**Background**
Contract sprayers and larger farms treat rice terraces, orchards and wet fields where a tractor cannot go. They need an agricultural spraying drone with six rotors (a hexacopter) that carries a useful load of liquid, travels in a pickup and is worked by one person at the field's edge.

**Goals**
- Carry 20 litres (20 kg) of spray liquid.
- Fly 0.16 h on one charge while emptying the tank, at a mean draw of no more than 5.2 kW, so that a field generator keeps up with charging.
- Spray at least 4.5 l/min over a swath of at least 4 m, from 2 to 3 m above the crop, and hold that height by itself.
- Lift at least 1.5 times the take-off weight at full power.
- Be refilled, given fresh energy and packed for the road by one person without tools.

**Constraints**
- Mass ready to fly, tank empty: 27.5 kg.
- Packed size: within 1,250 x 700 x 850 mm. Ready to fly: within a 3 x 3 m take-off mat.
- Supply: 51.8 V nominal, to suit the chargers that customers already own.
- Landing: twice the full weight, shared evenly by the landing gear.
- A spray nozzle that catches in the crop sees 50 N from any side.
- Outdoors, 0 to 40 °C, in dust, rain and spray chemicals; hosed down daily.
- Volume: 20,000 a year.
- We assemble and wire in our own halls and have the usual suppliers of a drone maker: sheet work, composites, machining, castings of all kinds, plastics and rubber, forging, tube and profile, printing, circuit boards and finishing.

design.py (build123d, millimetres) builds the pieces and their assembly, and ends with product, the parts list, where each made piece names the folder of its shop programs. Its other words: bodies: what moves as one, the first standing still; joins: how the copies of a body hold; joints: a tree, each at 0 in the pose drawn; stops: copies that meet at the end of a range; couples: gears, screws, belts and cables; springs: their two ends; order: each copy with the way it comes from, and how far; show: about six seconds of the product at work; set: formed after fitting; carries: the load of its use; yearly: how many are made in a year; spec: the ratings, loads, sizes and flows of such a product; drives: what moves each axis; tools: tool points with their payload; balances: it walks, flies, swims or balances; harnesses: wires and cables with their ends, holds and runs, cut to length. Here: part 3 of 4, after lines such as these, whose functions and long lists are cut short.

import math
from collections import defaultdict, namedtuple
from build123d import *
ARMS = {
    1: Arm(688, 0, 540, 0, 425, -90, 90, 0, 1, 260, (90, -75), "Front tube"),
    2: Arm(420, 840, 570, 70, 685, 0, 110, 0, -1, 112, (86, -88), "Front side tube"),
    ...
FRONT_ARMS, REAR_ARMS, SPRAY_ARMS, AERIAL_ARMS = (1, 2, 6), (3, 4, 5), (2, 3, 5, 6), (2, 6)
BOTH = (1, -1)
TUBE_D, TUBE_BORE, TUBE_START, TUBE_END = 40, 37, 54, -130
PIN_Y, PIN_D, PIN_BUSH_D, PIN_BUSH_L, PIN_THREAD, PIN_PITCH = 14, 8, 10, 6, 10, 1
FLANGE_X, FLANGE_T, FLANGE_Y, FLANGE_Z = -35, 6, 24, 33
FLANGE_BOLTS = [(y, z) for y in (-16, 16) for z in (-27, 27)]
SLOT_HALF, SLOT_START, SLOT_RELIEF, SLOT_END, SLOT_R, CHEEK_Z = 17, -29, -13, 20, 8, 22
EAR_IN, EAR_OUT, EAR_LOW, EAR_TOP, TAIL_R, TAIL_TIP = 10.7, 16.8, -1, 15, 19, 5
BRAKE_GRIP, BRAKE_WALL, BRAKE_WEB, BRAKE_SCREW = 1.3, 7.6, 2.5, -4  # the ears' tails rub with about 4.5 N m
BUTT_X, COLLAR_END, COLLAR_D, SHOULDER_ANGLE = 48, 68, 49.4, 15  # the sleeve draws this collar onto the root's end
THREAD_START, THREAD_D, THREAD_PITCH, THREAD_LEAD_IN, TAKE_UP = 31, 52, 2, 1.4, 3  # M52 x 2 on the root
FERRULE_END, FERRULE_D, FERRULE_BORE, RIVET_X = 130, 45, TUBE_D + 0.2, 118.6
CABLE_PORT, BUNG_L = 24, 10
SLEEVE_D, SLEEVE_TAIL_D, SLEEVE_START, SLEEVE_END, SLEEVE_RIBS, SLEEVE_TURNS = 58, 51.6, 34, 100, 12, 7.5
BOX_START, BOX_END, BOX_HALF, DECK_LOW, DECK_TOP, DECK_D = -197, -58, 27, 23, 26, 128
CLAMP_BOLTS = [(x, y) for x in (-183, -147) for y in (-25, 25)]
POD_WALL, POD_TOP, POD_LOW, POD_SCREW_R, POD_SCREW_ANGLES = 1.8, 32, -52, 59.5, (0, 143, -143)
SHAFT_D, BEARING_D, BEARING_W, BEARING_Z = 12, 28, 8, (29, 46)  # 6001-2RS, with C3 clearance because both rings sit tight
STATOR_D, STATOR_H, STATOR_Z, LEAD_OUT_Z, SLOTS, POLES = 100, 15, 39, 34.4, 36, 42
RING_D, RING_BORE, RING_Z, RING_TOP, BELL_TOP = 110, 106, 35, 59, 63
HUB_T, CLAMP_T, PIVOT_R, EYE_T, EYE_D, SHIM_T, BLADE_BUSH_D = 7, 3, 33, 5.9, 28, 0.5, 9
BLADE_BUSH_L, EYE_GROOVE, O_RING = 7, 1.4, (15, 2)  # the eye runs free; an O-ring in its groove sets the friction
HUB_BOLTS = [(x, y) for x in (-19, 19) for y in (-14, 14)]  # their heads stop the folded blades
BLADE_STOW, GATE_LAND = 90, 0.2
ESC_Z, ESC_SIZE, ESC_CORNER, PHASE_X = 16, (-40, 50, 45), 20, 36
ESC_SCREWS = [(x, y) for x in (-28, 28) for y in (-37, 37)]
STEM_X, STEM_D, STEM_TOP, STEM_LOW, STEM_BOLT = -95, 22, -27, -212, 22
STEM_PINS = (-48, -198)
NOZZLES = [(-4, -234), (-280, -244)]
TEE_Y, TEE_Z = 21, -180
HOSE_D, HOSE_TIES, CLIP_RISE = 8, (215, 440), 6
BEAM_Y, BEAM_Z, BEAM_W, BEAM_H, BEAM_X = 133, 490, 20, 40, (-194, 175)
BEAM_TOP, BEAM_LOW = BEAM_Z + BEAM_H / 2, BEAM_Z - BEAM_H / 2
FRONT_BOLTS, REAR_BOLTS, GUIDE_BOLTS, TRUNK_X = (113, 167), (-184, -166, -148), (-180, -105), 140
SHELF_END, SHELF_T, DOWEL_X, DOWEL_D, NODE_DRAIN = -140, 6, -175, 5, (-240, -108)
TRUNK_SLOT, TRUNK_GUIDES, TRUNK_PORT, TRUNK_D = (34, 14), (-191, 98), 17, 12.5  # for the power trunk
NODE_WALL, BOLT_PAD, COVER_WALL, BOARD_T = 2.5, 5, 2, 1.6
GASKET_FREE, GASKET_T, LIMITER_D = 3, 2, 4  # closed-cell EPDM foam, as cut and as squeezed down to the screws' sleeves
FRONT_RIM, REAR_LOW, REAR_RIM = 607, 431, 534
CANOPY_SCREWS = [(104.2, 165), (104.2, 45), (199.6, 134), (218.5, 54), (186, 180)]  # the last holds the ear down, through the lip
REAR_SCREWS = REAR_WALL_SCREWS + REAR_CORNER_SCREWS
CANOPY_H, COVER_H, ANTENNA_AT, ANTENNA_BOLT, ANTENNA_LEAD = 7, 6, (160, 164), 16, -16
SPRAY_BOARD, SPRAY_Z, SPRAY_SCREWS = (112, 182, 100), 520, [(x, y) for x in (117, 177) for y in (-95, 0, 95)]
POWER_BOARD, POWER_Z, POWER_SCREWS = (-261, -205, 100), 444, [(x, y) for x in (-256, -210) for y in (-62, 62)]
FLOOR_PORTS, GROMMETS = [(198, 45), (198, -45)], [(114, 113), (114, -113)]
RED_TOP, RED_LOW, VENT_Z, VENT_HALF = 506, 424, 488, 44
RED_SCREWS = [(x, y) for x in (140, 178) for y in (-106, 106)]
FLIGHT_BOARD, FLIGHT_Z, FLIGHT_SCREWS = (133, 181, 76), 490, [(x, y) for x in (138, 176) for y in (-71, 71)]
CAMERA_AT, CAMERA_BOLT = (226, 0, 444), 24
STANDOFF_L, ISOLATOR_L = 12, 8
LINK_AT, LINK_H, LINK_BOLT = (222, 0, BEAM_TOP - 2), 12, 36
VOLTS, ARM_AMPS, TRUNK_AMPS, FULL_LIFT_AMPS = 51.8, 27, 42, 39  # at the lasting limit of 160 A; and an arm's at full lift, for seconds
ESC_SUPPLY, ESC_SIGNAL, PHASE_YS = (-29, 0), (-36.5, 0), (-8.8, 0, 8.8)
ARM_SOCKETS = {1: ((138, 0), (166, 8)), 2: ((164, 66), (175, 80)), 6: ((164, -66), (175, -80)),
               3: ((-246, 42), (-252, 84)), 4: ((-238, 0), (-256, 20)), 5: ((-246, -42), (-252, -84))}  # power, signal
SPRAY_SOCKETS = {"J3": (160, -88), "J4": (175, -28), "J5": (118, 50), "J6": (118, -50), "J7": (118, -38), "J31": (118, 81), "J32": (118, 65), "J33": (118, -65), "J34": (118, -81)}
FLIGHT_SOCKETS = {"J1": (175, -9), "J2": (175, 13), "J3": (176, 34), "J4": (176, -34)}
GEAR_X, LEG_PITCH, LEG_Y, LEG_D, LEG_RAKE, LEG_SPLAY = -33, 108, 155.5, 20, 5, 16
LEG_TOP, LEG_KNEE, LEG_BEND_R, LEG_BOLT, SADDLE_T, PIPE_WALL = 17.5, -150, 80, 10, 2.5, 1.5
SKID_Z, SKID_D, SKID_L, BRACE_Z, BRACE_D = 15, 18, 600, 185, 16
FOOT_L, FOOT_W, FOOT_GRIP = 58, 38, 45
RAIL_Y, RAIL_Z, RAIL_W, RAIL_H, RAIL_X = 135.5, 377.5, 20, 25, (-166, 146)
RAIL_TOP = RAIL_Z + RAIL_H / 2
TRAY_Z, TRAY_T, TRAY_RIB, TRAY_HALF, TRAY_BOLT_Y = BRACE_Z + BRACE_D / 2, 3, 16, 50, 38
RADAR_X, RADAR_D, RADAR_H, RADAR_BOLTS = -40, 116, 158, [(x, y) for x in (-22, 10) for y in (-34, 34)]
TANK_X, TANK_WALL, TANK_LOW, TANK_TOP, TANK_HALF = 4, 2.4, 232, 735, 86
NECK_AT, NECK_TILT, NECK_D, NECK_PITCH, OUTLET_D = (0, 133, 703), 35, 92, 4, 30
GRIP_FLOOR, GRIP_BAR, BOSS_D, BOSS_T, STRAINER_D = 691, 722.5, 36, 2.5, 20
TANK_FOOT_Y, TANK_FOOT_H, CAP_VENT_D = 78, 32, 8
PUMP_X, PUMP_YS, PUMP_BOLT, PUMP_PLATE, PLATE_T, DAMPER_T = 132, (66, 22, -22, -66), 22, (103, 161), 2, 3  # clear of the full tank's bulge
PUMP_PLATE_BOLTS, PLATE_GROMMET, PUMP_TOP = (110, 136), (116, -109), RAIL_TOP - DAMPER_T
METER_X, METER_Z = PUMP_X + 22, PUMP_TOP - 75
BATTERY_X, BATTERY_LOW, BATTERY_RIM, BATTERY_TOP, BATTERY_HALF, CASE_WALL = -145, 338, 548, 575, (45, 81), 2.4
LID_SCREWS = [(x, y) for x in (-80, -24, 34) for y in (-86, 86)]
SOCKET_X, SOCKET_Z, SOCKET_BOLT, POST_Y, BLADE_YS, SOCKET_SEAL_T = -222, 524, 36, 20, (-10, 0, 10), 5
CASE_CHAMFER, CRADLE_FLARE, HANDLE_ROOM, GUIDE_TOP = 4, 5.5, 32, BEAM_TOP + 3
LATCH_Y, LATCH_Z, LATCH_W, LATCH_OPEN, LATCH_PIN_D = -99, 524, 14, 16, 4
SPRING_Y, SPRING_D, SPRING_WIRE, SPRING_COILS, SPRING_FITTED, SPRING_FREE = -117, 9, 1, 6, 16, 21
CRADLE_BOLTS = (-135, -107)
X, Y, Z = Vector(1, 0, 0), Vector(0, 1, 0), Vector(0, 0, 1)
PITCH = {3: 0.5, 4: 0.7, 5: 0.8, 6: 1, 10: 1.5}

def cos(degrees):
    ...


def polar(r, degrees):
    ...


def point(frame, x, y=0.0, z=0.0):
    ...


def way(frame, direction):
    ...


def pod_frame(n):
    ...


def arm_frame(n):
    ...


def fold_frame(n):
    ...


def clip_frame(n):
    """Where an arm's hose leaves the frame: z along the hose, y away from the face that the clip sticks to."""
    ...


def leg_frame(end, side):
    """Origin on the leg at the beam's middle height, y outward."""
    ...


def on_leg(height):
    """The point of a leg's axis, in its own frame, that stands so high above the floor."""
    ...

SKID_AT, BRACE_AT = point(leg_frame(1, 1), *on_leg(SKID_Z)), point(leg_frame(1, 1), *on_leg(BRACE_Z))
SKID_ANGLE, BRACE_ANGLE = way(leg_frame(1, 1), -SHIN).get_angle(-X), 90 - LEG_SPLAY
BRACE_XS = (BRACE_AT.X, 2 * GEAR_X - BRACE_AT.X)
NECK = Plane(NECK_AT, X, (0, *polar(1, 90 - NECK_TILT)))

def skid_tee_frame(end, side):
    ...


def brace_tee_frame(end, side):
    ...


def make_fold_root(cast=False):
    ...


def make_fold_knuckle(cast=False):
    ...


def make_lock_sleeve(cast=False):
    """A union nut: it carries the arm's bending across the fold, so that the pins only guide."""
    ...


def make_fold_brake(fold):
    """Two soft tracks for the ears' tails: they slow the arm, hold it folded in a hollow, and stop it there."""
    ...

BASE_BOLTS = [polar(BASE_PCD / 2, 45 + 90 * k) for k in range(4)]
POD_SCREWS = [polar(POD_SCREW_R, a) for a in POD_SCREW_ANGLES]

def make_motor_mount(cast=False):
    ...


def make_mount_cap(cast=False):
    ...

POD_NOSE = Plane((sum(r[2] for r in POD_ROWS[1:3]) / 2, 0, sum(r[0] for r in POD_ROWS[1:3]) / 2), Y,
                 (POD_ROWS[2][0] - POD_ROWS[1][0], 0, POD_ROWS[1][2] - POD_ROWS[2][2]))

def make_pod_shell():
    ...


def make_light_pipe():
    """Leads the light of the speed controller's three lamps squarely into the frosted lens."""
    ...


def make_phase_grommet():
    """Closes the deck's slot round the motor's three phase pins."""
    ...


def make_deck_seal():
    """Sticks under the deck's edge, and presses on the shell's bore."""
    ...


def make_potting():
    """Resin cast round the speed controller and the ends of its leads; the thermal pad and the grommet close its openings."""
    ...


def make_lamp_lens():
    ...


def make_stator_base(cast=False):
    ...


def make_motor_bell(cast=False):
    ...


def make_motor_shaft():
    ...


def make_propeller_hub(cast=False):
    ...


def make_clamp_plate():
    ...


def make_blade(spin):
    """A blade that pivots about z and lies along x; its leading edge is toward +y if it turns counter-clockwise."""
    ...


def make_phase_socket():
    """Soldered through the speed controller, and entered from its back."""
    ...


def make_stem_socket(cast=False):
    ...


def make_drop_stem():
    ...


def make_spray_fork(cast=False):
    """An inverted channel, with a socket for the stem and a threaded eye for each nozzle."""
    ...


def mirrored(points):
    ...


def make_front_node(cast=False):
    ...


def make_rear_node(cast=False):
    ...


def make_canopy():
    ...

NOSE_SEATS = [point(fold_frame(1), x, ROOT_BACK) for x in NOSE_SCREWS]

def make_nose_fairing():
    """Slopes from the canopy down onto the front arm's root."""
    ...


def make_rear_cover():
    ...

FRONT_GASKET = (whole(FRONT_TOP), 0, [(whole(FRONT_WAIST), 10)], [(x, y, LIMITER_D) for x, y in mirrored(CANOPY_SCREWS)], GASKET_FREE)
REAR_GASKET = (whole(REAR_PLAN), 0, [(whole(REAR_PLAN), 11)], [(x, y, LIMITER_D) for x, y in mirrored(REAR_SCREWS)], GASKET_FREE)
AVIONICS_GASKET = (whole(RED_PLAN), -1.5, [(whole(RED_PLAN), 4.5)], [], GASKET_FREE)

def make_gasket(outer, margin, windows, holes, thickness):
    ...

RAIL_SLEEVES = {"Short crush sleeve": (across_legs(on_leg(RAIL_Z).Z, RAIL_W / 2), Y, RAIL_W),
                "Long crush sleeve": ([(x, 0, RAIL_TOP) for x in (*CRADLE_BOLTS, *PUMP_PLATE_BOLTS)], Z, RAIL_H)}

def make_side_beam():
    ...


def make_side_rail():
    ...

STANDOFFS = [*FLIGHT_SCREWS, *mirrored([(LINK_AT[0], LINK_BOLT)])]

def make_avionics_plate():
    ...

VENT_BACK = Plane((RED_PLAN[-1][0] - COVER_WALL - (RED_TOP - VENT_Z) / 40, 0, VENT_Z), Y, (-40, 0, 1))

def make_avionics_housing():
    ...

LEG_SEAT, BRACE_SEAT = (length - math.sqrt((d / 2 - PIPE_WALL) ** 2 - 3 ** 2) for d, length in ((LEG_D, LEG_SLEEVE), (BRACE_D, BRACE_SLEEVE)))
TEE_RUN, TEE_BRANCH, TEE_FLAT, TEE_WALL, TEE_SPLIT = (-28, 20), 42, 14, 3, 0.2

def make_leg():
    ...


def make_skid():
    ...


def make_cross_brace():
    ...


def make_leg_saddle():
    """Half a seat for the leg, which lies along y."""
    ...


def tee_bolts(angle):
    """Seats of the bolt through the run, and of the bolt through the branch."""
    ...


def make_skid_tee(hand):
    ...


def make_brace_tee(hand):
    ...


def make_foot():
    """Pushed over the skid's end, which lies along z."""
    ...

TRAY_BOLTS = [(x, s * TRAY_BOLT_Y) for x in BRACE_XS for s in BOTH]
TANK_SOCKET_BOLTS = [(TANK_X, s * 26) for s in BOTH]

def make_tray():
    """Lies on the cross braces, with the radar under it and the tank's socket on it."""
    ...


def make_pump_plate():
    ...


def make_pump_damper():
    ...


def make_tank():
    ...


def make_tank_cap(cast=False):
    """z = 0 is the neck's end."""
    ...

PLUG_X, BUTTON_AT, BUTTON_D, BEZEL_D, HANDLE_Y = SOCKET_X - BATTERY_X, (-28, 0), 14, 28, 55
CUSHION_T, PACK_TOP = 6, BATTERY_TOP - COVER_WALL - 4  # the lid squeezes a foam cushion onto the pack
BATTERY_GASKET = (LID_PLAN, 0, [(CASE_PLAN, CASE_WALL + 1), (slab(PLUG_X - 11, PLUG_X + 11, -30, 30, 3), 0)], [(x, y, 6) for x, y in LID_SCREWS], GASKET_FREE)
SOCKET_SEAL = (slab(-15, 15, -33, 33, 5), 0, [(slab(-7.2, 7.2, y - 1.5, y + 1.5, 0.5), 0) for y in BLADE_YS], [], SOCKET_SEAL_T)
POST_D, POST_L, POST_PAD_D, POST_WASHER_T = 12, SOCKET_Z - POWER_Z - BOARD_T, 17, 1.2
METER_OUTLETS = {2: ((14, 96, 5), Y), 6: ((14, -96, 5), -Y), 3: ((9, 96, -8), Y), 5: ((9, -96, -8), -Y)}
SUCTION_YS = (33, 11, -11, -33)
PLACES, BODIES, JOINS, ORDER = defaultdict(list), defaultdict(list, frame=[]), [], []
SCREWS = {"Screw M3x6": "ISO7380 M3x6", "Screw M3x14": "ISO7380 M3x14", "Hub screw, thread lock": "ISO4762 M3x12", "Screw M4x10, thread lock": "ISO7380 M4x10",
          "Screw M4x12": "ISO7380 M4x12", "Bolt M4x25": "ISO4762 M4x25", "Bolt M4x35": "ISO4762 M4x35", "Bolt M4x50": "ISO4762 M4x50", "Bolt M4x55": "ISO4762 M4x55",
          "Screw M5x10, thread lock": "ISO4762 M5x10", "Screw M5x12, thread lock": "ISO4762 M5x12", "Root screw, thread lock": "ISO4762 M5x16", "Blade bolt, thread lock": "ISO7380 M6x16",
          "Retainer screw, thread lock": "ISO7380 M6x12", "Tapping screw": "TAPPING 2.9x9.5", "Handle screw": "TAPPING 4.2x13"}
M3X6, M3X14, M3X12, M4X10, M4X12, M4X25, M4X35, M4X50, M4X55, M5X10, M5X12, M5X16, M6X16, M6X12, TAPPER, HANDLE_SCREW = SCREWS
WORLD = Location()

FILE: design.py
def place(piece, *locations, body="frame"):
    """Sets copies of a piece, and gives their names."""
    names = [f"{piece}-{len(PLACES[piece]) + k + 1}" for k in range(len(locations))]
    PLACES[piece] += locations
    BODIES[body] += names
    return names


def put(steps, names, side=None, travel=60):
    steps.append({"put": names, **({"from": list(side), "travel": travel} if side else {})})
    return names if len(names) > 1 else names[0]


def put_group(steps, name, inner, side, travel):
    steps.append({"group": name, "steps": inner})
    put(steps, ["@" + name], side, travel)


def facing(frame, at, side):
    return frame * Plane(Vector(at), z_dir=side).location


def screw(steps, piece, frame, seats, side, body="frame"):
    """Screws or nuts that bear on the seats, and come from that side."""
    length = float(SCREWS[piece].rpartition("x")[2]) if piece in SCREWS else 8
    return put(steps, place(piece, *[facing(frame, at, side) for at in seats], body=body), way(frame, side), length + 2)


def bolt(steps, piece, frame, seats, side, grip, body="frame"):
    screw(steps, piece, frame, seats, side, body)
    screw(steps, "Lock nut", frame, [Vector(at) - side * grip for at in seats], -side, body)


def level(points, z):
    return [(x, y, z) for x, y in points]


def join(a, b, how):
    JOINS.append([a, b, how])


def fit_frame():
    put(ORDER, place("Rear node", WORLD))
    for grommet in put(ORDER, place("Trunk grommet", *[facing(WORLD, (BEAM_X[0], s * BEAM_Y, BEAM_Z), -X) for s in BOTH]), X, 60):
        join(grommet, "Rear node-1", "press")
    join(put(ORDER, place("Drain valve", Pos(*NODE_DRAIN, REAR_LOW + 4.5) * Rot(X=180)), -Z, 15), "Rear node-1", "snap")
    beams = []
    for s, name in zip(BOTH, ("left beam", "right beam")):
        steps = []
        beams.append(put(steps, place("Side beam", Pos(Y=s * BEAM_Y))))
        for x, side in zip(TRUNK_GUIDES, (-X, X)):
            join(put(steps, place("Trunk guide", Pos(x - 3, s * BEAM_Y, BEAM_Z) * Rot(Y=90)), side, 90), beams[-1], "press")
        put_group(ORDER, name, steps, X, 60)
    seats = level(mirrored([(x, BEAM_Y) for x in REAR_BOLTS]), BEAM_LOW - SHELF_T - 1)
    put(ORDER, place("Shelf washer", *[Pos(*seat) for seat in seats]), -Z, 40)
    screw(ORDER, M5X12, WORLD, seats, -Z)
    for dowel in put(ORDER, place("Dowel", *[Pos(DOWEL_X, s * BEAM_Y, BEAM_LOW - 5) for s in BOTH]), -Z, 45):  # reamed together, with the beam pressed on its pad
        join(dowel, "Rear node-1", "press")
    node = put(ORDER, place("Front node", WORLD), Z)
    screw(ORDER, M5X10, WORLD, level(mirrored([(x, BEAM_Y) for x in FRONT_BOLTS]), BEAM_TOP + BOLT_PAD), Z)
    for grommet in put(ORDER, place("Grommet", *[Pos(x, y, BEAM_TOP) for x, y in GROMMETS]), -Z, 20):
        join(grommet, node, "snap")
    for plug, beam in zip(put(ORDER, place("Beam plug", *[Pos(BEAM_X[1], s * BEAM_Y, BEAM_Z) for s in BOTH]), X, 20), beams):
        join(plug, beam, "press")
    for n in ARMS:
        fold, steps = fold_frame(n), []
        join(put(ORDER, place("Port grommet", facing(fold, (FLANGE_X, 0, 0), X)), way(fold, X), 15), node if n in FRONT_ARMS else "Rear node-1", "press")
        put(steps, place("Fold root", fold))
        BRAKES[n] = put(steps, place(f"Fold brake {ARMS[n].fold}", fold), way(fold, Y), 50)
        screw(steps, M3X6, fold, [(BRAKE_SCREW, BRAKE_WEB - SLOT_HALF, 0)], Y)
        put_group(ORDER, f"root {n}", steps, way(fold, X), 40)
        for y, z in FLANGE_BOLTS:
            screw(ORDER, M5X16, fold, [(FLANGE_X + FLANGE_T, y, z)], X)


def tee_half(steps, kind, frame, side):
    """Puts the half of a tee that lies toward that side."""
    upper = way(frame, Z).dot(side) > 0
    return put(steps, place(f"{kind} tee half {'A' if upper else 'B'}", frame * Rot(X=0 if upper else 180)), way(frame, Z if upper else -Z), 30)


def fit_landing_gear():
    for end, brace_x in zip(BOTH, BRACE_XS):
        hoop = []
        put(hoop, place("Cross brace", Pos(brace_x, 0, BRACE_Z) * Rot(Z=90 - 90 * end)))
        for side in BOTH:
            frame, tee = leg_frame(end, side), brace_tee_frame(end, side)
            tee_half(hoop, "Brace", tee, -X)
            leg = put(hoop, place("Leg", frame), way(frame, X * side), 30)
            join(put(hoop, place("Leg plug", frame * Pos(Z=LEG_TOP)), way(frame, Z), 15), leg, "press")
            tee_half(hoop, "Brace", tee, X)
            bolt(hoop, M4X35, tee, tee_bolts(BRACE_ANGLE), Z, 2 * TEE_FLAT)
        frames, reach = [leg_frame(end, side) for side in BOTH], SADDLE_T + LEG_D / 2
        for frame in frames:
            put(ORDER, place("Leg saddle", frame * Plane((0, -reach, 0), X, Y).location), way(frame, Y), 60)
        put_group(ORDER, "front legs" if end > 0 else "rear legs", hoop, way(frames[0], -Z), 120)
        for frame in frames:
            put(ORDER, place("Leg saddle", frame * Plane((0, reach, 0), X, -Y).location), way(frame, Y), 60)
            bolt(ORDER, M4X55, frame, [(0, -reach - BEAM_W, s * LEG_BOLT) for s in BOTH], -Y, 2 * reach + BEAM_W)  # the tips point away from the tank
    for side in BOTH:
        at = Pos(GEAR_X, side * SKID_AT.Y, SKID_Z)
        tees = [skid_tee_frame(end, side) for end in BOTH]
        outward = way(tees[side < 0], Z)
        for tee in tees:
            tee_half(ORDER, "Skid", tee, -outward)
        skid = put(ORDER, place("Skid", at * Plane((0, 0, 0), X, outward).location), outward, 30)
        for end, tee in zip(BOTH, tees):
            tee_half(ORDER, "Skid", tee, outward)
            bolt(ORDER, M4X35, tee, tee_bolts(SKID_ANGLE), Z, 2 * TEE_FLAT)
            join(put(ORDER, place("Foot", at * Plane(X * end * (SKID_L / 2 - FOOT_GRIP), Y, X * end).location), X * end), skid, "press")
        steps = []
        rail = put(steps, place("Side rail", Pos(Y=side * RAIL_Y)))
        for sleeve, (seats, mouth, _) in RAIL_SLEEVES.items():
            put(steps, place(sleeve, *[facing(Pos(Y=side * RAIL_Y), seat, -mouth) for seat in seats]), mouth, 30)
        put_group(ORDER, "left rail" if side > 0 else "right rail", steps, X, 400)
        for end in BOTH:
            frame, seat = leg_frame(end, side), (0, LEG_SEAT, on_leg(RAIL_Z).Z)
            put(ORDER, place("Leg sleeve", facing(frame, seat, -Y)), way(frame, Y), 25)
            bolt(ORDER, M4X50, frame, [(0, -LEG_D / 2 - RAIL_W, seat[2])], -Y, LEG_SEAT + LEG_D / 2 + RAIL_W)
        for x, turn in zip(RAIL_X, (180, 0)):
            join(put(ORDER, place("Rail plug", Pos(x, side * RAIL_Y, RAIL_Z) * Rot(Z=turn)), X * cos(turn), 20), rail, "press")


def fit_bays():
    top, radar = TRAY_Z + TRAY_T, Pos(RADAR_X, 0, TRAY_Z)
    ORDER.append({"put": place("Tray", Pos(Z=TRAY_Z)), "path": [[0, 0, 20], [480, 0, 0]]})
    seats = level(TRAY_BOLTS, BRACE_Z - BRACE_SEAT)
    put(ORDER, place("Brace sleeve", *[Pos(*seat) for seat in seats]), -Z, 20)
    bolt(ORDER, M4X25, WORLD, seats, -Z, BRACE_SEAT + BRACE_D / 2 + TRAY_T)
    put(ORDER, place("Radar", radar) + place("Radar scanner", radar, body="radar scanner"), -Z, 30)
    screw(ORDER, M4X12, radar, level(RADAR_BOLTS, TRAY_T), Z)
    put(ORDER, place("Tank socket", Pos(TANK_X, 0, top)), Z, 420)
    join(put(ORDER, place("Socket sleeve", Pos(TANK_X, 0, top)), Z, 420), "Tank socket-1", "press")
    screw(ORDER, TAPPER, WORLD, level(TANK_SOCKET_BOLTS, top + 11), Z)
    ORDER.append({"put": place("Battery cradle", Pos(X=BATTERY_X)), "path": [[0, 0, 5], [450, 0, 0]]})
    bolt(ORDER, M4X35, WORLD, level(mirrored([(x, RAIL_Y) for x in CRADLE_BOLTS]), RAIL_TOP - RAIL_H), -Z, RAIL_H + 3)
    put(ORDER, place("Bay guide", Pos(X=BATTERY_X)), Z)
    screw(ORDER, M4X10, WORLD, level(mirrored([(x, BEAM_Y) for x in GUIDE_BOLTS]), BEAM_TOP + BOLT_PAD), Z)
    pumps = []
    plate = put(pumps, place("Pump plate", Pos(Z=RAIL_TOP)))
    join(put(pumps, place("Grommet", Pos(*PLATE_GROMMET, RAIL_TOP)), Z, 20), plate, "snap")
    put(pumps, place("Pump damper", *[Pos(PUMP_X, y, PUMP_TOP) for y in PUMP_YS]), -Z, 20)
    put(pumps, place("Pump", *[Pos(PUMP_X, y, PUMP_TOP) for y in PUMP_YS]), -Z, 20)
    screw(pumps, M4X12, WORLD, [(PUMP_X + s * PUMP_BOLT, y, RAIL_TOP + PLATE_T) for y in PUMP_YS for s in BOTH], Z)
    put(pumps, place("Flow meter", Pos(METER_X, 0, METER_Z)), X, 30)
    screw(pumps, M4X12, WORLD, [(METER_X + 4, y, METER_Z + 17) for y in PUMP_YS], X)
    put_group(ORDER, "pumps", pumps, X, 160)
    bolt(ORDER, M4X35, WORLD, level(mirrored([(x, RAIL_Y) for x in PUMP_PLATE_BOLTS]), RAIL_TOP - RAIL_H), -Z, RAIL_H + PLATE_T)

def fit_boards():
    power, posts = [], [(SOCKET_X, s * POST_Y) for s in BOTH]
    put(power, place("Power board", Pos(Z=POWER_Z)))
    put(power, place("Power post", *[Pos(x, y, POWER_Z + BOARD_T) for x, y in posts]), Z, 30)
    for k, washer in enumerate(("Post washer", "Post spring washer"), 1):  # they spread the load, and keep it as the laminate settles
        put(power, place(washer, *[Pos(x, y, POWER_Z - k * POST_WASHER_T) for x, y in posts]), -Z, 10)
    screw(power, M5X12, WORLD, level(posts, POWER_Z - 2 * POST_WASHER_T), -Z)
    put(power, place("Battery socket", Pos(SOCKET_X, 0, SOCKET_Z)), Z, 20)
    screw(power, M5X10, WORLD, level(posts, SOCKET_Z + 2), Z)
    put_group(ORDER, "power board", power, Z, 120)
    screw(ORDER, M3X6, WORLD, level(POWER_SCREWS, POWER_Z + BOARD_T), Z)
    put(ORDER, place("Spray board", Pos(Z=SPRAY_Z)), Z, 110)
    screw(ORDER, M3X6, WORLD, level(SPRAY_SCREWS, SPRAY_Z + BOARD_T), Z)
    flight = []
    plate = put(flight, place("Avionics plate", Pos(Z=BEAM_TOP - PLATE_T)))
    join(put(flight, place("Avionics gasket", Pos(Z=BEAM_TOP - PLATE_T - GASKET_FREE)), -Z, 20), plate, "glue")  # self-adhesive
    link = Pos(*LINK_AT)
    for standoff in put(flight, place("Standoff", *[facing(WORLD, at, -Z) for at in level(STANDOFFS, BEAM_TOP)]), Z, 30):
        join(standoff, plate, "press")
    put(flight, place("Air unit", link), -Z, 20)
    screw(flight, M3X6, link, [(0, s * LINK_BOLT, -LINK_H) for s in BOTH], -Z)
    put(flight, place("Board isolator", *[facing(WORLD, at, -Z) for at in level(FLIGHT_SCREWS, BEAM_TOP - STANDOFF_L)]), -Z, 20)
    put(flight, place("Flight board", Pos(Z=FLIGHT_Z) * Rot(X=180)), -Z, 20)
    screw(flight, M3X6, WORLD, level(FLIGHT_SCREWS, FLIGHT_Z - BOARD_T), -Z)
    put_group(ORDER, "flight board", flight, -Z, 40)


def fit_motor(n, steps):
    pod, arm, rotor, motor, bell = pod_frame(n), f"arm {n}", f"rotor {n}", [], []
    up = way(pod, Z)
    base = put(motor, place("Stator base", pod, body=arm))
    cap = put(bell, place("Motor bell", hub_frame(n), body=rotor))
    shaft = put(bell, place("Motor shaft", pod, body=rotor), up)
    join(shaft, cap, "press")
    join(put(bell, place("Magnet ring", pod, body=rotor), -up), cap, "glue")
    for z, side in zip(BEARING_Z, (-up, up)):
        outer, inner = put(motor, place("Bearing outer ring", pod * Pos(Z=z), body=arm) + place("Bearing inner ring", pod * Pos(Z=z), body=rotor), side, 25)
        join(outer, base, "press")
        join(inner, shaft, "press")
        if z == BEARING_Z[0]:  # the retainer's screw clamps through the spacer, not through the balls
            put(motor, place("Bearing spacer", pod * Pos(Z=z + BEARING_W), body=rotor), up, 25)
    join(put(motor, place("Stator", pod, body=arm), up, 30), base, "glue")
    put_group(motor, f"bell {n}", bell, up, 50)
    put(motor, place("Shaft retainer", pod * Pos(Z=BEARING_Z[0] - 1.6), body=rotor), -up, 20)
    screw(motor, M6X12, pod, [(0, 0, BEARING_Z[0] - 1.6)], -Z, rotor)
    put_group(steps, f"motor {n}", motor, up, 40)
    screw(steps, M4X10, pod, level(BASE_BOLTS, DECK_LOW), -Z, arm)


def hub_frame(n):
    return pod_frame(n) * Rot(Z=ARMS[n].hub)


def pivot_frame(n, k):
    return hub_frame(n) * Rot(Z=180 * k) * Pos(PIVOT_R, 0, BELL_TOP + HUB_T)


def fit_arm(n):
    fold, pod, arm, steps, head, controller = fold_frame(n), pod_frame(n), f"arm {n}", [], [], []
    out, up = way(fold, X), way(pod, Z)
    knuckle = put(steps, place("Fold knuckle", fold, body=arm))
    for s in BOTH:
        join(put(steps, place("Fold bush", facing(fold, (0, PIN_Y, s * EAR_OUT), Z * -s), body=arm), way(fold, Z * s), 15), knuckle, "press")
    tube = put(steps, place(ARMS[n].tube, arm_frame(n), body=arm), out, 100)
    TUBES[n] = tube
    join(tube, knuckle, "glue")
    put(steps, place("Lock sleeve", fold * Rot(Y=90), body=f"sleeve {n}"), out, ARMS[n].length)
    for s in BOTH:
        join(put(steps, place("Blind rivet", facing(fold, (RIVET_X, 0, s * FERRULE_D / 2), Z * s), body=arm), way(fold, Z * s), 15), tube, "stake")
    join(put(steps, place("Tube bung", facing(pod, (TUBE_END, 0, 0), -X), body=arm), out, 20), tube, "press")
    mount = put(head, place("Motor mount", pod, body=arm))
    grommet = put(head, place("Phase grommet", pod, body=arm), up, 20)
    fit_motor(n, head)
    for held in (mount, f"Stator-{n}"):
        join(grommet, held, "press")
    join(put(head, place("Thermal pad", pod * Pos(Z=ESC_Z), body=arm), -up, 30), mount, "glue")
    join(put(head, place("Deck seal", pod * Pos(Z=DECK_LOW - GASKET_FREE), body=arm), -up, 30), mount, "glue")  # self-adhesive
    board = put(controller, place("Speed controller", pod * Pos(Z=ESC_Z) * Rot(X=180), body=arm))
    for contact in put(controller, place("Phase socket", *[pod * Pos(PHASE_X, y, ESC_Z) for y in PHASE_YS], body=arm), -up, 10):
        join(contact, board, "solder")
    join(put(controller, place("Potting", pod, body=arm)), board, "glue")
    controller[-1]["in_place"] = "poured"
    put_group(head, f"controller {n}", controller, -up, 30)
    screw(head, M3X6, pod, level(ESC_SCREWS, ESC_Z - BOARD_T), -Z, arm)
    put_group(steps, f"motor mount {n}", head, up, 60)
    put(steps, place("Mount cap", pod, body=arm), -up, 40)
    screw(steps, M4X35, pod, level(CLAMP_BOLTS, DECK_TOP), Z, arm)
    join(mount, tube, "clamp")
    put_group(ORDER, arm, steps, out, 90)
    for s in BOTH:
        put(ORDER, place("Fold pin, thread lock", facing(fold, (0, PIN_Y, s * CHEEK_Z), Z * s)), way(fold, Z * s), 13)


def fit_pod(n):
    pod, arm, steps = pod_frame(n), f"arm {n}", []
    up = way(pod, Z)
    shell = put(steps, place("Pod shell", pod, body=arm))
    lens = put(steps, place("Lamp lens", pod * POD_NOSE.location, body=arm), way(pod, POD_NOSE.z_dir), 15)
    join(lens, shell, "glue")
    join(put(steps, place("Light pipe", pod, body=arm)), lens, "glue")
    steps[-1]["path"] = [list(way(pod, -POD_NOSE.z_dir) * 8), list(up * 80)]
    if n in AERIAL_ARMS:
        put(steps, place("Radio aerial", pod * Pos(Z=POD_LOW), body=arm), -up, 20)
        put(steps, place("Aerial nut", pod * Pos(Z=POD_LOW + POD_WALL), body=arm), up, 100)
    put_group(ORDER, f"pod {n}", steps, -up, 90)
    screw(ORDER, TAPPER, pod, level(POD_SCREWS, DECK_TOP), Z, arm)


def fit_fork(n):
    pod, arm, steps = pod_frame(n), f"arm {n}", []
    stem, up = pod * Pos(X=STEM_X), way(pod, Z)
    join(put(ORDER, place("Hose clip", clip_frame(n)), way(clip_frame(n), Y), 10), f"Side beam-{1 + (ARMS[n].y < 0)}" if n in FRONT_ARMS else "Rear node-1", "glue")
    put(ORDER, place("Stem socket", stem, body=arm), -up, 30)
    screw(ORDER, M4X10, stem, [(s * STEM_BOLT, 0, STEM_TOP) for s in BOTH], -Z, arm)
    put(steps, place("Spray fork", stem, body=arm))
    seats = [pod * Pos(x, 0, z) * Rot(Z=turn) for (x, z), turn in zip(NOZZLES, (180, 0))]
    for seat in seats:
        put(steps, place("Nozzle", seat, body=arm) + place("Spray tip", seat, body=arm), -up, 40)
    tube = put(steps, place("Drop stem", stem, body=arm), up, 50)
    bolt(steps, M4X35, stem, [(0, -14.5, STEM_PINS[1])], -Y, 29, arm)
    join(put(steps, place("Hose tee", stem * Pos(Z=TEE_Z) * Rot(Z=90 - 90 * HOSE_SIDE[n]), body=arm), up, 180), tube, "clamp")
    put_group(ORDER, f"fork {n}", steps, -up, 50)
    bolt(ORDER, M4X35, stem, [(0, -14.5, STEM_PINS[0])], -Y, 29, arm)


def fit_covers():
    red = []
    housing = put(red, place("Avionics housing", WORLD))
    red.append({"put": place("Vent membrane", VENT_BACK.location), "path": [[-20, 0, 0], [0, 0, 40]]})
    join("Vent membrane-1", housing, "glue")
    camera = Pos(*CAMERA_AT)
    put(red, place("Camera", camera), -Z, 40)
    screw(red, M3X6, camera, [(0, s * CAMERA_BOLT, COVER_WALL) for s in BOTH], Z)
    ORDER.extend([{"group": "avionics housing", "steps": red}, {"put": ["@avionics housing"], "path": [[0, 0, -27], [150, 0, 0]]}])
    put(ORDER, place("Housing sleeve", *[Pos(x, y, RED_TOP - 3) for x, y in RED_SCREWS]), -Z, 10)
    screw(ORDER, M4X12, WORLD, level(RED_SCREWS, RED_TOP - 3), -Z)
    canopy, seat = [], FRONT_RIM + GASKET_T
    put(ORDER, place("Front gasket", Pos(Z=FRONT_RIM)), Z, 20)
    put(canopy, place("Canopy", Pos(Z=seat)))
    for x, y in mirrored([ANTENNA_AT]):
        put(canopy, place("Positioning antenna", Pos(x, y, seat + CANOPY_H)), Z, 40)
        screw(canopy, M3X6, WORLD, [(x + s * ANTENNA_BOLT, y, seat + CANOPY_H - COVER_WALL) for s in BOTH], -Z)
    put_group(ORDER, "canopy", canopy, Z, 50)
    put(ORDER, place("Canopy sleeve", *[Pos(x, y, FRONT_RIM) for x, y in mirrored(CANOPY_SCREWS)]), Z, 12)
    screw(ORDER, M3X14, WORLD, level(mirrored(CANOPY_SCREWS), seat + CANOPY_H), Z)
    put(ORDER, place("Nose fairing", WORLD), Z, 100)
    screw(ORDER, M3X6, WORLD, [seat + Z * COVER_WALL for seat in NOSE_SEATS], Z)
    put(ORDER, place("Rear gasket", Pos(Z=REAR_RIM)), Z, 40)
    put(ORDER, place("Rear cover", Pos(Z=REAR_RIM + GASKET_T)), Z, 40)
    put(ORDER, place("Cover sleeve", *[Pos(x, y, REAR_RIM) for x, y in mirrored(REAR_SCREWS)]), Z, 12)
    screw(ORDER, M3X14, WORLD, level(mirrored(REAR_SCREWS), REAR_RIM + GASKET_T + COVER_H), Z)
    screw(ORDER, M3X6, WORLD, level(mirrored([(SOCKET_X, SOCKET_BOLT)]), REAR_RIM + GASKET_T + COVER_H), Z)
    join(put(ORDER, place("Socket seal", Pos(SOCKET_X, 0, REAR_RIM + GASKET_T + COVER_H)), Z, 30), "Rear cover-1", "glue")  # self-adhesive


def fit_propeller(n):
    hub, rotor = hub_frame(n), f"rotor {n}"
    up, pivots, stack = way(hub, Z), [pivot_frame(n, k) for k in (0, 1)], BLADE_BUSH_L
    eye = SHIM_T + EYE_T / 2
    put(ORDER, place("Propeller hub", hub * Pos(Z=BELL_TOP), body=rotor), up, 20)
    screw(ORDER, M3X12, hub, level(HUB_BOLTS, BELL_TOP + HUB_T), Z, rotor)
    put(ORDER, place("Pivot bush", *pivots, body=rotor), up, 20)
    put(ORDER, place("Friction washer", *pivots, body=rotor), up, 20)
    for k, pivot in enumerate(pivots):
        piece = "Propeller blade CCW" if ARMS[n].spin > 0 else "Propeller blade CW"
        put(ORDER, place(piece, pivot * Pos(Z=eye) * Rot(Z=ARMS[n].blades[k]), body=blade_name(n, k)), up, 40)
        ring = put(ORDER, place("Blade O-ring", pivot * Pos(Z=(eye + EYE_GROOVE + stack - SHIM_T) / 2), body=blade_name(n, k)), up, 20)
        FRICTION[n, k] = [put(ORDER, place("Friction washer", pivot * Pos(Z=stack - SHIM_T), body=rotor), up, 20), ring]
    put(ORDER, place("Clamp plate", hub * Pos(Z=BELL_TOP + HUB_T + stack), body=rotor), up, 20)
    screw(ORDER, M6X16, hub, [(s * PIVOT_R, 0, BELL_TOP + HUB_T + stack + CLAMP_T) for s in BOTH], Z, rotor)


def blade_name(n, k):
    return f"blade {n}{'ab'[k]}"


def fit_tank_and_battery():
    at, steps = Pos(X=TANK_X), []
    tank = put(steps, place("Tank", at, body="tank"))
    for foot in put(steps, place("Tank foot", *[at * Pos(0, s * TANK_FOOT_Y, TANK_LOW) for s in BOTH], body="tank"), -Z, 20):
        join(foot, tank, "weld")  # hot plate
    sump = at * Pos(Z=TANK_LOW - 3)
    join(put(steps, place("Outlet boss", sump, body="tank"), -Z, 40), tank, "weld")  # spin welded
    seat, outlet = sump * Pos(Z=-BOSS_T - 1.5), []
    put(outlet, place("Outlet valve", seat, body="tank"))
    put(outlet, place("Outlet seal", seat, body="tank"), Z, 20)
    put(outlet, place("Strainer", seat * Pos(Z=9), body="tank"), Z, 20)
    put_group(steps, "outlet", outlet, -Z, 80)
    put_group(ORDER, "tank", steps, Z, 480)
    lid, neck = [], at * NECK.location
    cap = put(lid, place("Tank cap", neck, body="tank cap"))
    join(put(lid, place("Cap seal", neck, body="tank cap"), -NECK.z_dir, 25), cap, "press")
    join(put(lid, place("Cap vent", neck, body="tank cap"), NECK.z_dir, 15), cap, "snap")
    put_group(ORDER, "tank cap", lid, NECK.z_dir, 4 * NECK_PITCH)
    ORDER[-1] |= {"lead": NECK_PITCH, "at": list(neck.position)}
    at, steps, lid = Pos(X=BATTERY_X), [], []
    put(steps, place("Battery case", at, body="battery"))
    put(steps, place("Battery gasket", at * Pos(Z=BATTERY_RIM), body="battery"), Z, 20)
    put(steps, place("Cell pack", at, body="battery"), Z, 230)
    put(steps, place("Button seal", at * Pos(*BUTTON_AT, BATTERY_TOP - COVER_WALL - GASKET_T), body="battery"), Z, 20)
    cover = put(lid, place("Battery lid", at, body="battery"))
    join(put(lid, place("Cell cushion", at * Pos(Z=BATTERY_TOP - COVER_WALL - CUSHION_T), body="battery"), -Z, 30), cover, "glue")
    put(lid, place("Battery handle", at * Pos(Z=BATTERY_TOP), body="battery"), Z, 20)
    screw(lid, HANDLE_SCREW, at, [(0, s * HANDLE_Y, BATTERY_TOP - COVER_WALL) for s in BOTH], -Z, "battery")
    put_group(steps, "battery lid", lid, Z, 50)
    screw(steps, TAPPER, at, level(LID_SCREWS, BATTERY_RIM - CASE_WALL), -Z, "battery")
    put_group(ORDER, "battery", steps, Z, 260)


def fit_latch():
    pivot = Pos(BATTERY_X, LATCH_Y, LATCH_Z)
    put(ORDER, place("Latch spring", Pos(BATTERY_X, SPRING_Y, GUIDE_TOP)), Z, 20)
    ORDER.append({"put": place("Battery latch", pivot, body="latch"), "path": [[0, 0, 13], [0, -18, 0], [0, 0, 50]]})
    join(put(ORDER, place("Latch pin", facing(pivot, (-11, 0, 0), X)), X, 25), "Bay guide-1", "press")


TUBES, FRICTION, BRAKES = {}, {}, {}
HOSE_SIDE = {2: -1, 3: -1, 5: 1, 6: 1}  # hoses run on the arms' forward side
fit_frame()
fit_landing_gear()
fit_bays()
fit_boards()
for fit, arms in ((fit_arm, ARMS), (fit_pod, ARMS), (fit_fork, SPRAY_ARMS)):
    for number in arms:
        fit(number)
fit_covers()
fit_tank_and_battery()
fit_latch()
for number in ARMS:
    fit_propeller(number)

# ---------------------------------------------------------------- wiring and hoses
# VBAT    51.8 V, 160 A, 235 A for seconds: battery (250 A fuse, switch) > socket > posts > power board > rear arms (40 A fuses),
#         and by two trunks (60 A fuses) > spray board > front arms (40 A fuses) and pumps (1 A fuses)
# +12V    1 A, spray board > flight board alone; +12V_LINK, 1 A > air unit > camera; +12V_AUX, 1 A > radar, flow meter and level sensor
# Motors  each has its potted speed controller in the pod, commanded over the motors' own CAN bus, or by its throttle line if that falls silent;
#         the stator's three pins plug straight into the controller's sockets (32 A, 47 A at peak); they have no encoder and no brake
# Pumps   each has its own driver, commanded (PWM) by the spray board, which shares a second CAN bus (AUX) with radar, meter and battery
# Grommets, bungs, floor ports and the antennas' feet are closed with neutral silicone after threading, which is left out
HARNESSES = []
FREE_LENGTHS = {
    "Left trunk": (105, 290, 165), "Right trunk": (105, 290, 165, 88, 130), "Left antenna": (275,), "Right antenna": (275,),
    "Battery data": (80,), "Flight link": (150,), "Air link": (70,), "Camera": (140,), "Left radio": (102, 52), "Right radio": (102, 52),
    "Left spray loom": (115, 145, 218, 85, 105, 130), "Right spray loom": (115, 145, 90, 92, 205, 122, 63, 75, 105, 130, 150),
    **{f"Suction hose {k}": (length,) for k, length in enumerate((142, 137, 137, 142), 1)},
    "Arm 1": (115, 80, 355, 135, 120), "Arm 4": (56, 72, 305, 135, 120),
    **{f"Arm {n}": (115, 105, 615, 135, 120, 58, 135) for n in AERIAL_ARMS}, **{f"Arm {n}": (130, 85, 615, 135, 120) for n in (3, 5)},
    **{f"Aerial {n}": (90,) for n in AERIAL_ARMS},
    **{f"Arm hose {n}": (195, 310, 226, 280) if n in FRONT_ARMS else (160, 117, 240, 290, 228, 240) for n in SPRAY_ARMS},
    **{f"Nozzle hose {n}{end}": (length,) for n in SPRAY_ARMS for end, length in (("a", 95), ("b", 200))},
}
MOTOR_BUS, AUX_BUS = [("CANH", "yellow", 0.05), ("CANL", "green", 0.05)], [("AUXH", "orange", 0.05), ("AUXL", "blue", 0.05)]
M8_PINS = (1, 3, 4)  # IEC 61076-2-104: supply, 0 V, signal


def harness(name, after, ends, runs, holds=None, **conductors):
    """Each run lists ends, holds and points; the free length is put in after each end or hold."""
    lengths, laid = iter(FREE_LENGTHS.get(name, ())), []
    for run in runs:
        via = run["via"] if isinstance(run, dict) else run
        via = [*[item for stop in via[:-1] for item in ((stop, next(lengths, 0)) if isinstance(stop, str) else (list(stop),))], via[-1]]
        laid.append({**run, "via": via} if isinstance(run, dict) else via)
    HARNESSES.append({"name": name, "after": after, "ends": ends, "holds": holds or {}, "runs": laid, **conductors})


def socket(board, ref, **more):
    return {"board": board if board[-1].isdigit() else f"{board} board-1", "ref": ref, **more}


def outlet(copy, by, frame, at, out, **more):
    return {"on": copy, "by": by, "at": list(point(frame, *at)), "out": list(way(frame, out)), **more}


def hold(frame, at, along, **by):
    return {**by, "at": list(point(frame, *at)), "along": list(way(frame, along))}


def power_wires(a, b, fused, size, amps):
    """From a fused outlet to the battery rail of another board."""
    return [[net, f"{a}.{pin}", f"{b}.{pin}", f"{size} silicone {colour}", amps] for pin, net, colour in ((1, "GND", "black"), (2, f"VBAT_{fused}>VBAT", "red"))]


def signal_wires(a, b, cores):
    return [[net, f"{a}.{pin}", f"{b}.{pin}", f"AWG26 silicone {colour}", amps] for pin, (net, colour, amps) in enumerate(cores, 1)]


def cable(kind, d, a, b, cores=(), far_pins=(1, 2, 3, 4)):
    rows = [[net, str(pin), str(far), colour, amps] for pin, (far, (net, colour, amps)) in enumerate(zip(far_pins, cores), 1)]
    return {"kind": kind, "d": d, "from": a, "to": b, **({"cores": rows} if rows else {})}


def supply(rail, amps):
    return [("GND", "black", amps), (rail, "red", amps)]


def throttles(*arms):
    return [(f"THROTTLE{n}", "white", 0.01) for n in arms]


def coax_joint(n, in_pod, side, mate):
    """One half of an inline SMA pair, at which an arm's coax parts from the frame or from the pod's shell."""
    hand = int(math.copysign(1, ARMS[n].y))
    frame, at, out, body = (pod_frame(n), (10, -14, -14), X, f"arm {n}") if in_pod else (WORLD, (193.5, hand * 106, 582), Y * hand, "frame")
    return {"by": "SMA", "at": list(point(frame, *at)), "out": list(way(frame, out * side)), "mates": mate, "body": body}


def up_from_flight_board(side, y):
    """From an aerial socket on the flight board through the front node's floor."""
    x, port_y = FLOOR_PORTS[side < 0]
    return [(x - 10, y - side * 12, FLIGHT_Z - 2), (x, port_y + math.copysign(2.5, y - port_y), BEAM_TOP)]


def wire_arm(n):
    arm, pod, esc, side = arm_frame(n), pod_frame(n), f"Speed controller-{n}", int(math.copysign(1, ARMS[n].y))
    board, top = ("Spray", SPRAY_Z) if n in FRONT_ARMS else ("Power", POWER_Z)
    port, (power, signal) = point(arm, FLANGE_X), (Vector(*at, top) for at in ARM_SOCKETS[n])
    crest = power + (port - power) * 0.3
    # the leads are soldered to the controller on the bench and potted with it; their plugs are threaded through the arm
    ends = {"power": socket(board, f"J1{n}", keyed="all arm sockets are alike"), "bus": socket(board, f"J2{n}", keyed="by length"),
            "supply": socket(esc, "J1", after=esc), "signal": socket(esc, "J2", after=esc)}
    runs = [["power", (crest.X, crest.Y, top + 50), "port"], {"via": ["bus", signal + Z * 20, "port"], "cover": "twisted"}, {"via": ["port", "bung"], "cover": "braid"},
            ["bung", point(pod, -46, 0, -14), "supply"], {"via": ["bung", point(pod, -52, 0, -2), "signal"], "cover": "twisted"}]
    cables = []
    if n in AERIAL_ARMS:
        radio, (x, y), aerial = "Left radio" if side > 0 else "Right radio", FLOOR_PORTS[side < 0], f"Radio aerial-{AERIAL_ARMS.index(n) + 1}"
        ends |= {"radio": coax_joint(n, False, 1, f"{radio}.arm"), "aerial": coax_joint(n, True, -1, f"Aerial {n}.arm")}
        runs += [["radio", "port"], ["bung", point(pod, -54, -10, -16), "aerial"]]
        cables = [cable("coax", 1.4, "radio", "aerial")]
        harness(radio, "@flight board", {"unit": outlet("Air unit-1", "U.FL", Pos(*LINK_AT), (-9, side * 22, -LINK_H), -Z, row=[1, 0, 0], exit=[0, side, 0]), "arm": coax_joint(n, False, -1, f"Arm {n}.radio")},
                [["unit", (x + 9, y - side * 5, BEAM_TOP - 15), (x + 2.5, y + side * 2.5, BEAM_TOP), "wall", "arm"]],
                {"wall": hold(WORLD, (210.8, side * 70, 550), Z, by="tape", on="Front node-1")}, cables=[cable("coax", 1.4, "unit", "arm")])
        harness(f"Aerial {n}", aerial, {"aerial": outlet(aerial, "lead", pod, (0, 0, POD_LOW + 8), Z), "arm": coax_joint(n, True, 1, f"Arm {n}.aerial")},
                [["aerial", point(pod, 12, 14, -20), point(pod, 38, 4, -14), "arm"]], cables=[cable("coax", 1.4, "aerial", "arm")])
    harness(f"Arm {n}", f"Fold pin, thread lock-{2 * n}", ends, runs,
            {"port": hold(arm, (FLANGE_X - 2,), X, by=f"Port grommet-{n}"), "bung": hold(pod, (TUBE_END - BUNG_L / 2,), X, by=f"Tube bung-{n}")},
            wires=[*power_wires("power", "supply", f"J1{n}", "AWG12", ARM_AMPS), *signal_wires("bus", "signal", [*MOTOR_BUS, (f"THROTTLE{n}>THROTTLE", "white", 0.01)])], cables=cables)


def wire_frame():
    for side, name, rear, front in ((1, "Left", "J3", "J1"), (-1, "Right", "J4", "J2")):
        y = side * BEAM_Y
        # a trunk's front plugs are put on after it has been drawn through the beam, above the node's rim
        ends = {"rear": socket("Power", rear, keyed="both trunk sockets are alike"), "front": socket("Spray", front, keyed="both trunk sockets are alike", fitted_in_place=True)}
        wires = power_wires("rear", "front", rear, "8 mm2", TRUNK_AMPS)
        back, ahead = [(-228, side * 100, 494), (-210, side * 130, BEAM_Z)], [(TRUNK_X - 2, y, BEAM_TOP), (TRUNK_X, side * 114, 555), (TRUNK_X, side * 91, 574)]
        runs = [["rear", *back, "in"], ["in", *[(GEAR_X - s * LEG_PITCH / 2, y, BEAM_Z) for s in BOTH], "out"], ["out", *ahead, "front"]]
        if side < 0:
            ends |= {"rear bus": socket("Power", "J5"), "front bus": socket("Spray", "J3", fitted_in_place=True)}
            wires += signal_wires("rear bus", "front bus", TRUNK_LINK)
            runs += [{"via": ["rear bus", (-210, -110, 484), "in"], "cover": "twisted"},
                     {"via": ["out", (TRUNK_X + 10, y, BEAM_TOP), (156, -112, 546), "front bus"], "cover": "twisted"}]
        holds = {key: hold(WORLD, (x, y, BEAM_Z), X, by=f"Trunk guide-{(1 - side) + k}") for k, (key, x) in enumerate(zip(("in", "out"), TRUNK_GUIDES), 1)}
        harness(f"{name} trunk", "Spray board-1", ends, runs, holds, wires=wires)
        ref = "J3" if side > 0 else "J4"
        foot = (ANTENNA_AT[0], side * (ANTENNA_AT[1] + ANTENNA_LEAD), FRONT_RIM + GASKET_T + CANOPY_H)
        harness(f"{name} antenna", "@flight board", {"receiver": socket("Flight", ref, exit=[0, -side, 0]), "antenna": outlet(f"Positioning antenna-{1 + (side < 0)}", "SMA", WORLD, foot, -Z)},
                [["receiver", *up_from_flight_board(side, FLIGHT_SOCKETS[ref][1]), (185, side * 40, 565), (140, side * 60, 592), (135, side * 130, 585), "antenna"]], cables=[cable("coax", 1.4, "receiver", "antenna")])
    harness("Battery data", "Battery socket-1", {"pack": outlet("Battery socket-1", "lead", WORLD, (SOCKET_X, 0, SOCKET_Z), -Z), "bus": socket("Power", "J6")},
            [{"via": ["pack", (SOCKET_X + 10, 0, 490), "bus"], "cover": "twisted"}], wires=signal_wires("pack", "bus", AUX_BUS))
    harness("Flight link", "@flight board", {"spray": socket("Spray", "J4", fitted_in_place=True), "flight": socket("Flight", "J1")},
            [{"via": ["spray", (187, -43, 548), (*FLOOR_PORTS[1], BEAM_TOP), (190, -28, 458), "flight"], "cover": "twisted"}], wires=signal_wires("spray", "flight", FLIGHT_LINK))
    link = Pos(*LINK_AT)
    harness("Air link", "Flight board-1", {"flight": socket("Flight", "J2"), "unit": outlet("Air unit-1", "JST GH 4", link, (-8, 10, -LINK_H), -Z, row=[0, 1, 0])},
            [{"via": ["flight", (194, 12, 468), "unit"], "cover": "twisted"}], wires=signal_wires("flight", "unit", AIR_LINK))
    harness("Camera", "@flight board", {"unit": outlet("Air unit-1", "JST GH 5", link, (8, 10, -LINK_H), -Z, row=[0, 1, 0]), "camera": outlet("Camera-1", "JST GH 5", Pos(*CAMERA_AT), (0, 0, 5), Z, row=[0, 1, 0])},
            [{"via": ["unit", (226, 40, 470), (212, 62, 466), (214, 30, 466), "camera"], "cover": "twisted"}],
            wires=signal_wires("unit", "camera", [("+5V", "red", 0.8), ("USB_DM", "white", 0.05), ("USB_DP", "green", 0.05), ("GND", "black", 0.8)]))


def wire_spray_system():
    for side, name, pumps in ((1, "Left spray loom", (1, 2)), (-1, "Right spray loom", (4, 3))):
        x, y = GROMMETS[side < 0]
        units = {f"pump {k}": (f"J3{k}", outlet(f"Pump-{k}", "M8 3", WORLD, (PUMP_X, PUMP_YS[k - 1], PUMP_TOP), Z, keyed="by length"),
                               [(f"PUMP{k}", "brown", 0.5), ("GND", "blue", 0.5), (f"SPEED{k}", "black", 0.01)]) for k in pumps}
        holds, runs = {"grommet": hold(WORLD, (x, y, BEAM_TOP + NODE_WALL / 2), Z, by=f"Grommet-{1 + (side < 0)}")}, [[unit, "grommet"] for unit in units]
        if side > 0:
            units["meter"] = "J5", outlet("Flow meter-1", "lead", WORLD, (METER_X + 16, 80, METER_Z + 11), Z), [*AUX_BUS, *supply("+12V_AUX", 0.15)]
            runs += [["meter", (PUMP_PLATE[1] + 12, 96, RAIL_TOP), (135, y, 450), "grommet"]]
        else:
            units["radar"] = "J6", outlet("Radar-1", "lead", WORLD, (RADAR_X - 30, 0, TRAY_Z + 8), Z), [*AUX_BUS, *supply("+12V_AUX", 0.75)]
            units["level"] = "J7", outlet("Tank socket-1", "lead", WORLD, (TANK_X + 19, -40, TRAY_Z + 21), -Y), [("LEVEL_IN", "white", 0.01), ("GND", "black", 0.02), ("+12V_AUX", "red", 0.02)]
            holds |= {"tray": hold(WORLD, (-15, -46.5, TRAY_Z + 17), X, by="tape", on="Tray-1"), "fork": hold(WORLD, (75, -56, 214), X),
                      "plate": hold(WORLD, (*PLATE_GROMMET, RAIL_TOP + 1), Z, by="Grommet-3")}
            runs += [["radar", (-55, -22, 219), "tray", "fork", (110, -90, 280), "plate", "grommet"], ["level", "fork"]]
        ends = {unit: end for unit, (_, end, _) in units.items()} | {ref: socket("Spray", ref, keyed="sockets of one kind have the same voltages on the same pins", fitted_in_place=True) for ref, _, _ in units.values()}
        runs += [["grommet", (x + 2, (y + SPRAY_SOCKETS[ref][1]) / 2, SPRAY_Z + 16 + abs(y - SPRAY_SOCKETS[ref][1]) / 2), ref] for ref, _, _ in units.values()]
        harness(name, "Spray board-1", ends, runs, holds,
                cables=[cable(f"{len(cores)}x0.14 cable", 2.6 + 0.3 * len(cores), ref, unit, cores, *[M8_PINS] * (end["by"] == "M8 3")) for unit, (ref, end, cores) in units.items()])
    for k, (barb, y) in enumerate(zip(SUCTION_YS, PUMP_YS), 1):
        harness(f"Suction hose {k}", "@pumps", {"tank": outlet("Tank socket-1", "fitting", WORLD, (TANK_X + 34, barb, TRAY_Z + TRAY_T + 17), X),
                                                "pump": outlet(f"Pump-{k}", "fitting", WORLD, (PUMP_X, y, PUMP_TOP - 102), -Z)},
                [["tank", "pump"]], cables=[cable("white PU hose", 10, "tank", "pump")])


def plumb_arm(n):
    k, arm, pod, side = SPRAY_ARMS.index(n) + 1, arm_frame(n), pod_frame(n), int(math.copysign(1, ARMS[n].y))
    tee, tee_at, forward = f"Hose tee-{k}", pod * Pos(STEM_X, HOSE_SIDE[n] * TEE_Y, TEE_Z), HOSE_SIDE[n]
    holds = {"clip": hold(clip_frame(n), (0,), Z, by=f"Hose clip-{k}")}
    if n in FRONT_ARMS:  # up the beam and along the tube's flank, clear of the rear arm that folds under it
        start, flank, drop = [], 65, [point(pod, -190, forward * 36, -10), point(pod, STEM_X - 10, forward * 45, -55)]
    else:
        holds |= {key: hold(WORLD, (x, side * RAIL_Y, RAIL_TOP - RAIL_H - HOSE_D / 2), -X, tie=f"Side rail-{1 + (side < 0)}") for key, x in (("ahead", 45), ("aft", -70))}
        start, flank, drop = [(125, side * 140, 318), "ahead", "aft", (-175, side * 110, 362), (-214, side * 92, 400)], 0, [point(tee_at, -35, 0, 112)]
    down, aside = polar((TUBE_D + HOSE_D) / 2, flank)
    holds |= {key: hold(arm, (x, forward * aside, -down), X, tie=TUBES[n]) for key, x in zip(("inner", "outer"), HOSE_TIES)}
    harness(f"Arm hose {n}", f"@fork {n}", {"meter": outlet("Flow meter-1", "fitting", Pos(METER_X, 0, METER_Z), *METER_OUTLETS[n]), "tee": outlet(tee, "fitting", tee_at, (0, 0, 20), Z)},
            [["meter", *start, "clip", point(arm, 60, 0, -48), "inner", "outer", *drop, "tee"]], holds, cables=[cable("white PU hose" if n in FRONT_ARMS else "black PU hose", HOSE_D, "meter", "tee")])
    for j, (s, (x, z)) in enumerate(zip(BOTH, NOZZLES), 1):
        harness(f"Nozzle hose {n}{'ab'[j - 1]}", tee, {"tee": outlet(tee, "fitting", tee_at, (16 * s,), X * s), "nozzle": outlet(f"Nozzle-{2 * k - 2 + j}", "fitting", pod, (x, 0, z + 26), Z)},
                [["tee", "nozzle"]], cables=[cable("white PU hose", 6, "tee", "nozzle")])


TRUNK_LINK = [*MOTOR_BUS, *AUX_BUS, *throttles(*REAR_ARMS)]
FLIGHT_LINK = [*MOTOR_BUS, *AUX_BUS, *supply("+12V", 0.3), *supply("+12V_LINK", 0.8), *throttles(*ARMS)]
AIR_LINK = [*supply("+12V_LINK", 0.8), ("LINK_TX", "white", 0.01), ("LINK_RX", "grey", 0.01)]
wire_frame()
wire_spray_system()
for number in ARMS:
    wire_arm(number)
for number in SPRAY_ARMS:
    plumb_arm(number)


# ---------------------------------------------------------------- joints
SLEEVE_OFF = 360 * SLEEVE_TURNS
STOW = {1: 180, 2: 180, 3: 255, 4: 180, 5: 105, 6: 180}  # where the blades point while an arm is folded
FOLDED_FIRST = {2: 3, 6: 5, 3: 1, 5: 1}


def axis(name, kind, on, frame, at, along, **more):
    return {"name": name, "type": kind, "on": on, "moves": more.pop("moves", name), "at": list(point(frame, *at)), "axis": list(way(frame, along)), **more}


def stowed(n):
    """What the crew sets before folding an arm."""
    arm, first = ARMS[n], FOLDED_FIRST.get(n)
    return {**({**stowed(first), f"fold {first}": ARMS[first].fold} if first else {}),
            **{blade_name(n, k): s * BLADE_STOW - arm.blades[k] for k, s in enumerate(BOTH)},
            f"rotor {n}": arm.spin * (STOW[n] - BLADE_STOW - arm.hub) % 360, f"sleeve {n}.turn": SLEEVE_OFF}


def arm_joints(n):
    arm, fold = ARMS[n], fold_frame(n)
    return [axis(f"fold {n}", "hinge", "frame", fold, (0, PIN_Y, 0), Z, moves=f"arm {n}", range=[0, arm.fold], after=stowed(n), holds_by=[f"Lock sleeve-{n}", f"Fold root-{n}"]),
            axis(f"sleeve {n}", "turn-slide", f"arm {n}", fold, (BUTT_X, 0, 0), X, range={"turn": [0, SLEEVE_OFF], "slide": [0, SLEEVE_TURNS * THREAD_PITCH]}),
            axis(f"rotor {n}", "hinge", f"arm {n}", pod_frame(n), (0, 0, STATOR_Z), Z * arm.spin),
            *[axis(blade_name(n, k), "hinge", f"rotor {n}", pivot_frame(n, k), (0, 0, EYE_T / 2), Z,
                   range=[-BLADE_STOW - arm.blades[k], BLADE_STOW - arm.blades[k]], holds_by=FRICTION[n, k]) for k in (0, 1)]]


def thread(male, d, start, end, pitch=None):
    return {"male": male, "d": d, "pitch": pitch or PITCH[d], "from": list(start), "to": list(end)}


def carbon_tube(n):
    length = ARMS[n].length + TUBE_END - TUBE_START
    return {"bought": f"roll-wrapped carbon fibre tube {TUBE_D}x{TUBE_BORE}x{length}, drilled for arm {n}", "finish": "#3a3d42 plastic", "material": "carbon fibre", "grams": round(0.28 * length)}


def copies(piece, shape):
    return [location * shape for location in PLACES[piece]]


MOTOR = "frameless brushless outrunner motor 10015, 36N42P, 75 rpm/V, 52 V 2400 W, sensorless, with three sprung 3.5 mm bullet pins"
NOZZLE = "nozzle body with diaphragm check valve, bayonet cap and 110-015 flat fan tip"
RADAR = "24 GHz scanning radar with its motor and encoder, 12 V 9 W, CAN, IP67"
PEAK_THRUST = 132  # newtons a rotor
THREADS = {"Fold root": [thread(True, THREAD_D, (BUTT_X, 0, 0), (THREAD_START, 0, 0), THREAD_PITCH)],
           "Lock sleeve": [thread(False, THREAD_D, (0, 0, SLEEVE_START), (0, 0, BUTT_X + TAKE_UP), THREAD_PITCH)],
           "Spray fork": [thread(False, 10, (x - STEM_X, 0, z), (x - STEM_X, 0, z + 16)) for x, z in NOZZLES]}

if __name__ == "__main__":
    assembly = Compound(children=[
        *copies("Front node", make_front_node()),  # Front node
        *copies("Rear node", make_rear_node()),  # Rear node
        *copies("Canopy", make_canopy()),  # Canopy
        *copies("Nose fairing", make_nose_fairing()),  # Nose fairing
        *copies("Rear cover", make_rear_cover()),  # Rear cover
        *copies("Front gasket", make_gasket(*FRONT_GASKET)),  # Front gasket
        *copies("Rear gasket", make_gasket(*REAR_GASKET)),  # Rear gasket
        *copies("Avionics gasket", make_gasket(*AVIONICS_GASKET)),  # Avionics gasket
        *copies("Battery gasket", make_gasket(*BATTERY_GASKET)),  # Battery gasket
        *copies("Socket seal", make_gasket(*SOCKET_SEAL)),  # Socket seal
        *copies("Side beam", make_side_beam()),  # Side beam

        *copies("Side rail", make_side_rail()),  # Side rail
        *copies("Avionics plate", make_avionics_plate()),  # Avionics plate
        *copies("Avionics housing", make_avionics_housing()),  # Avionics housing
        *copies("Leg", make_leg()),  # Leg
        *copies("Skid", make_skid()),  # Skid
        *copies("Cross brace", make_cross_brace()),  # Cross brace
        *copies("Leg saddle", make_leg_saddle()),  # Leg saddle
        *copies("Skid tee half A", make_skid_tee(1)),  # Skid tee half A
        *copies("Skid tee half B", make_skid_tee(-1)),  # Skid tee half B
        *copies("Brace tee half A", make_brace_tee(1)),  # Brace tee half A
        *copies("Brace tee half B", make_brace_tee(-1)),  # Brace tee half B
        *copies("Foot", make_foot()),  # Foot
        *copies("Tray", make_tray()),  # Tray
        *copies("Pump plate", make_pump_plate()),  # Pump plate
        *copies("Pump damper", make_pump_damper()),  # Pump damper
        *copies("Fold root", make_fold_root()),  # Fold root
        *copies("Fold knuckle", make_fold_knuckle()),  # Fold knuckle
        *copies("Lock sleeve", make_lock_sleeve()),  # Lock sleeve
        *copies("Fold brake 90", make_fold_brake(ARMS[1].fold)),  # Fold brake 90
        *copies("Fold brake 104", make_fold_brake(ARMS[3].fold)),  # Fold brake 104
        *copies("Fold brake 110", make_fold_brake(ARMS[2].fold)),  # Fold brake 110
        *copies("Motor mount", make_motor_mount()),  # Motor mount
        *copies("Mount cap", make_mount_cap()),  # Mount cap
        *copies("Pod shell", make_pod_shell()),  # Pod shell
        *copies("Lamp lens", make_lamp_lens()),  # Lamp lens
        *copies("Light pipe", make_light_pipe()),  # Light pipe
        *copies("Phase grommet", make_phase_grommet()),  # Phase grommet
        *copies("Deck seal", make_deck_seal()),  # Deck seal
        *copies("Potting", make_potting()),  # Potting
        *copies("Phase socket", make_phase_socket()),  # Phase socket
        *copies("Stator base", make_stator_base()),  # Stator base
        *copies("Motor bell", make_motor_bell()),  # Motor bell
        *copies("Motor shaft", make_motor_shaft()),  # Motor shaft
        *copies("Propeller hub", make_propeller_hub()),  # Propeller hub
        *copies("Clamp plate", make_clamp_plate()),  # Clamp plate
        *copies("Propeller blade CCW", make_blade(1)),  # Propeller blade CCW
        *copies("Propeller blade CW", make_blade(-1)),  # Propeller blade CW
        *copies("Stem socket", make_stem_socket()),  # Stem socket
        *copies("Drop stem", make_drop_stem()),  # Drop stem
        *copies("Spray fork", make_spray_fork()),  # Spray fork
        *copies("Tank", make_tank()),  # Tank
        *copies("Tank cap", make_tank_cap()),  # Tank cap
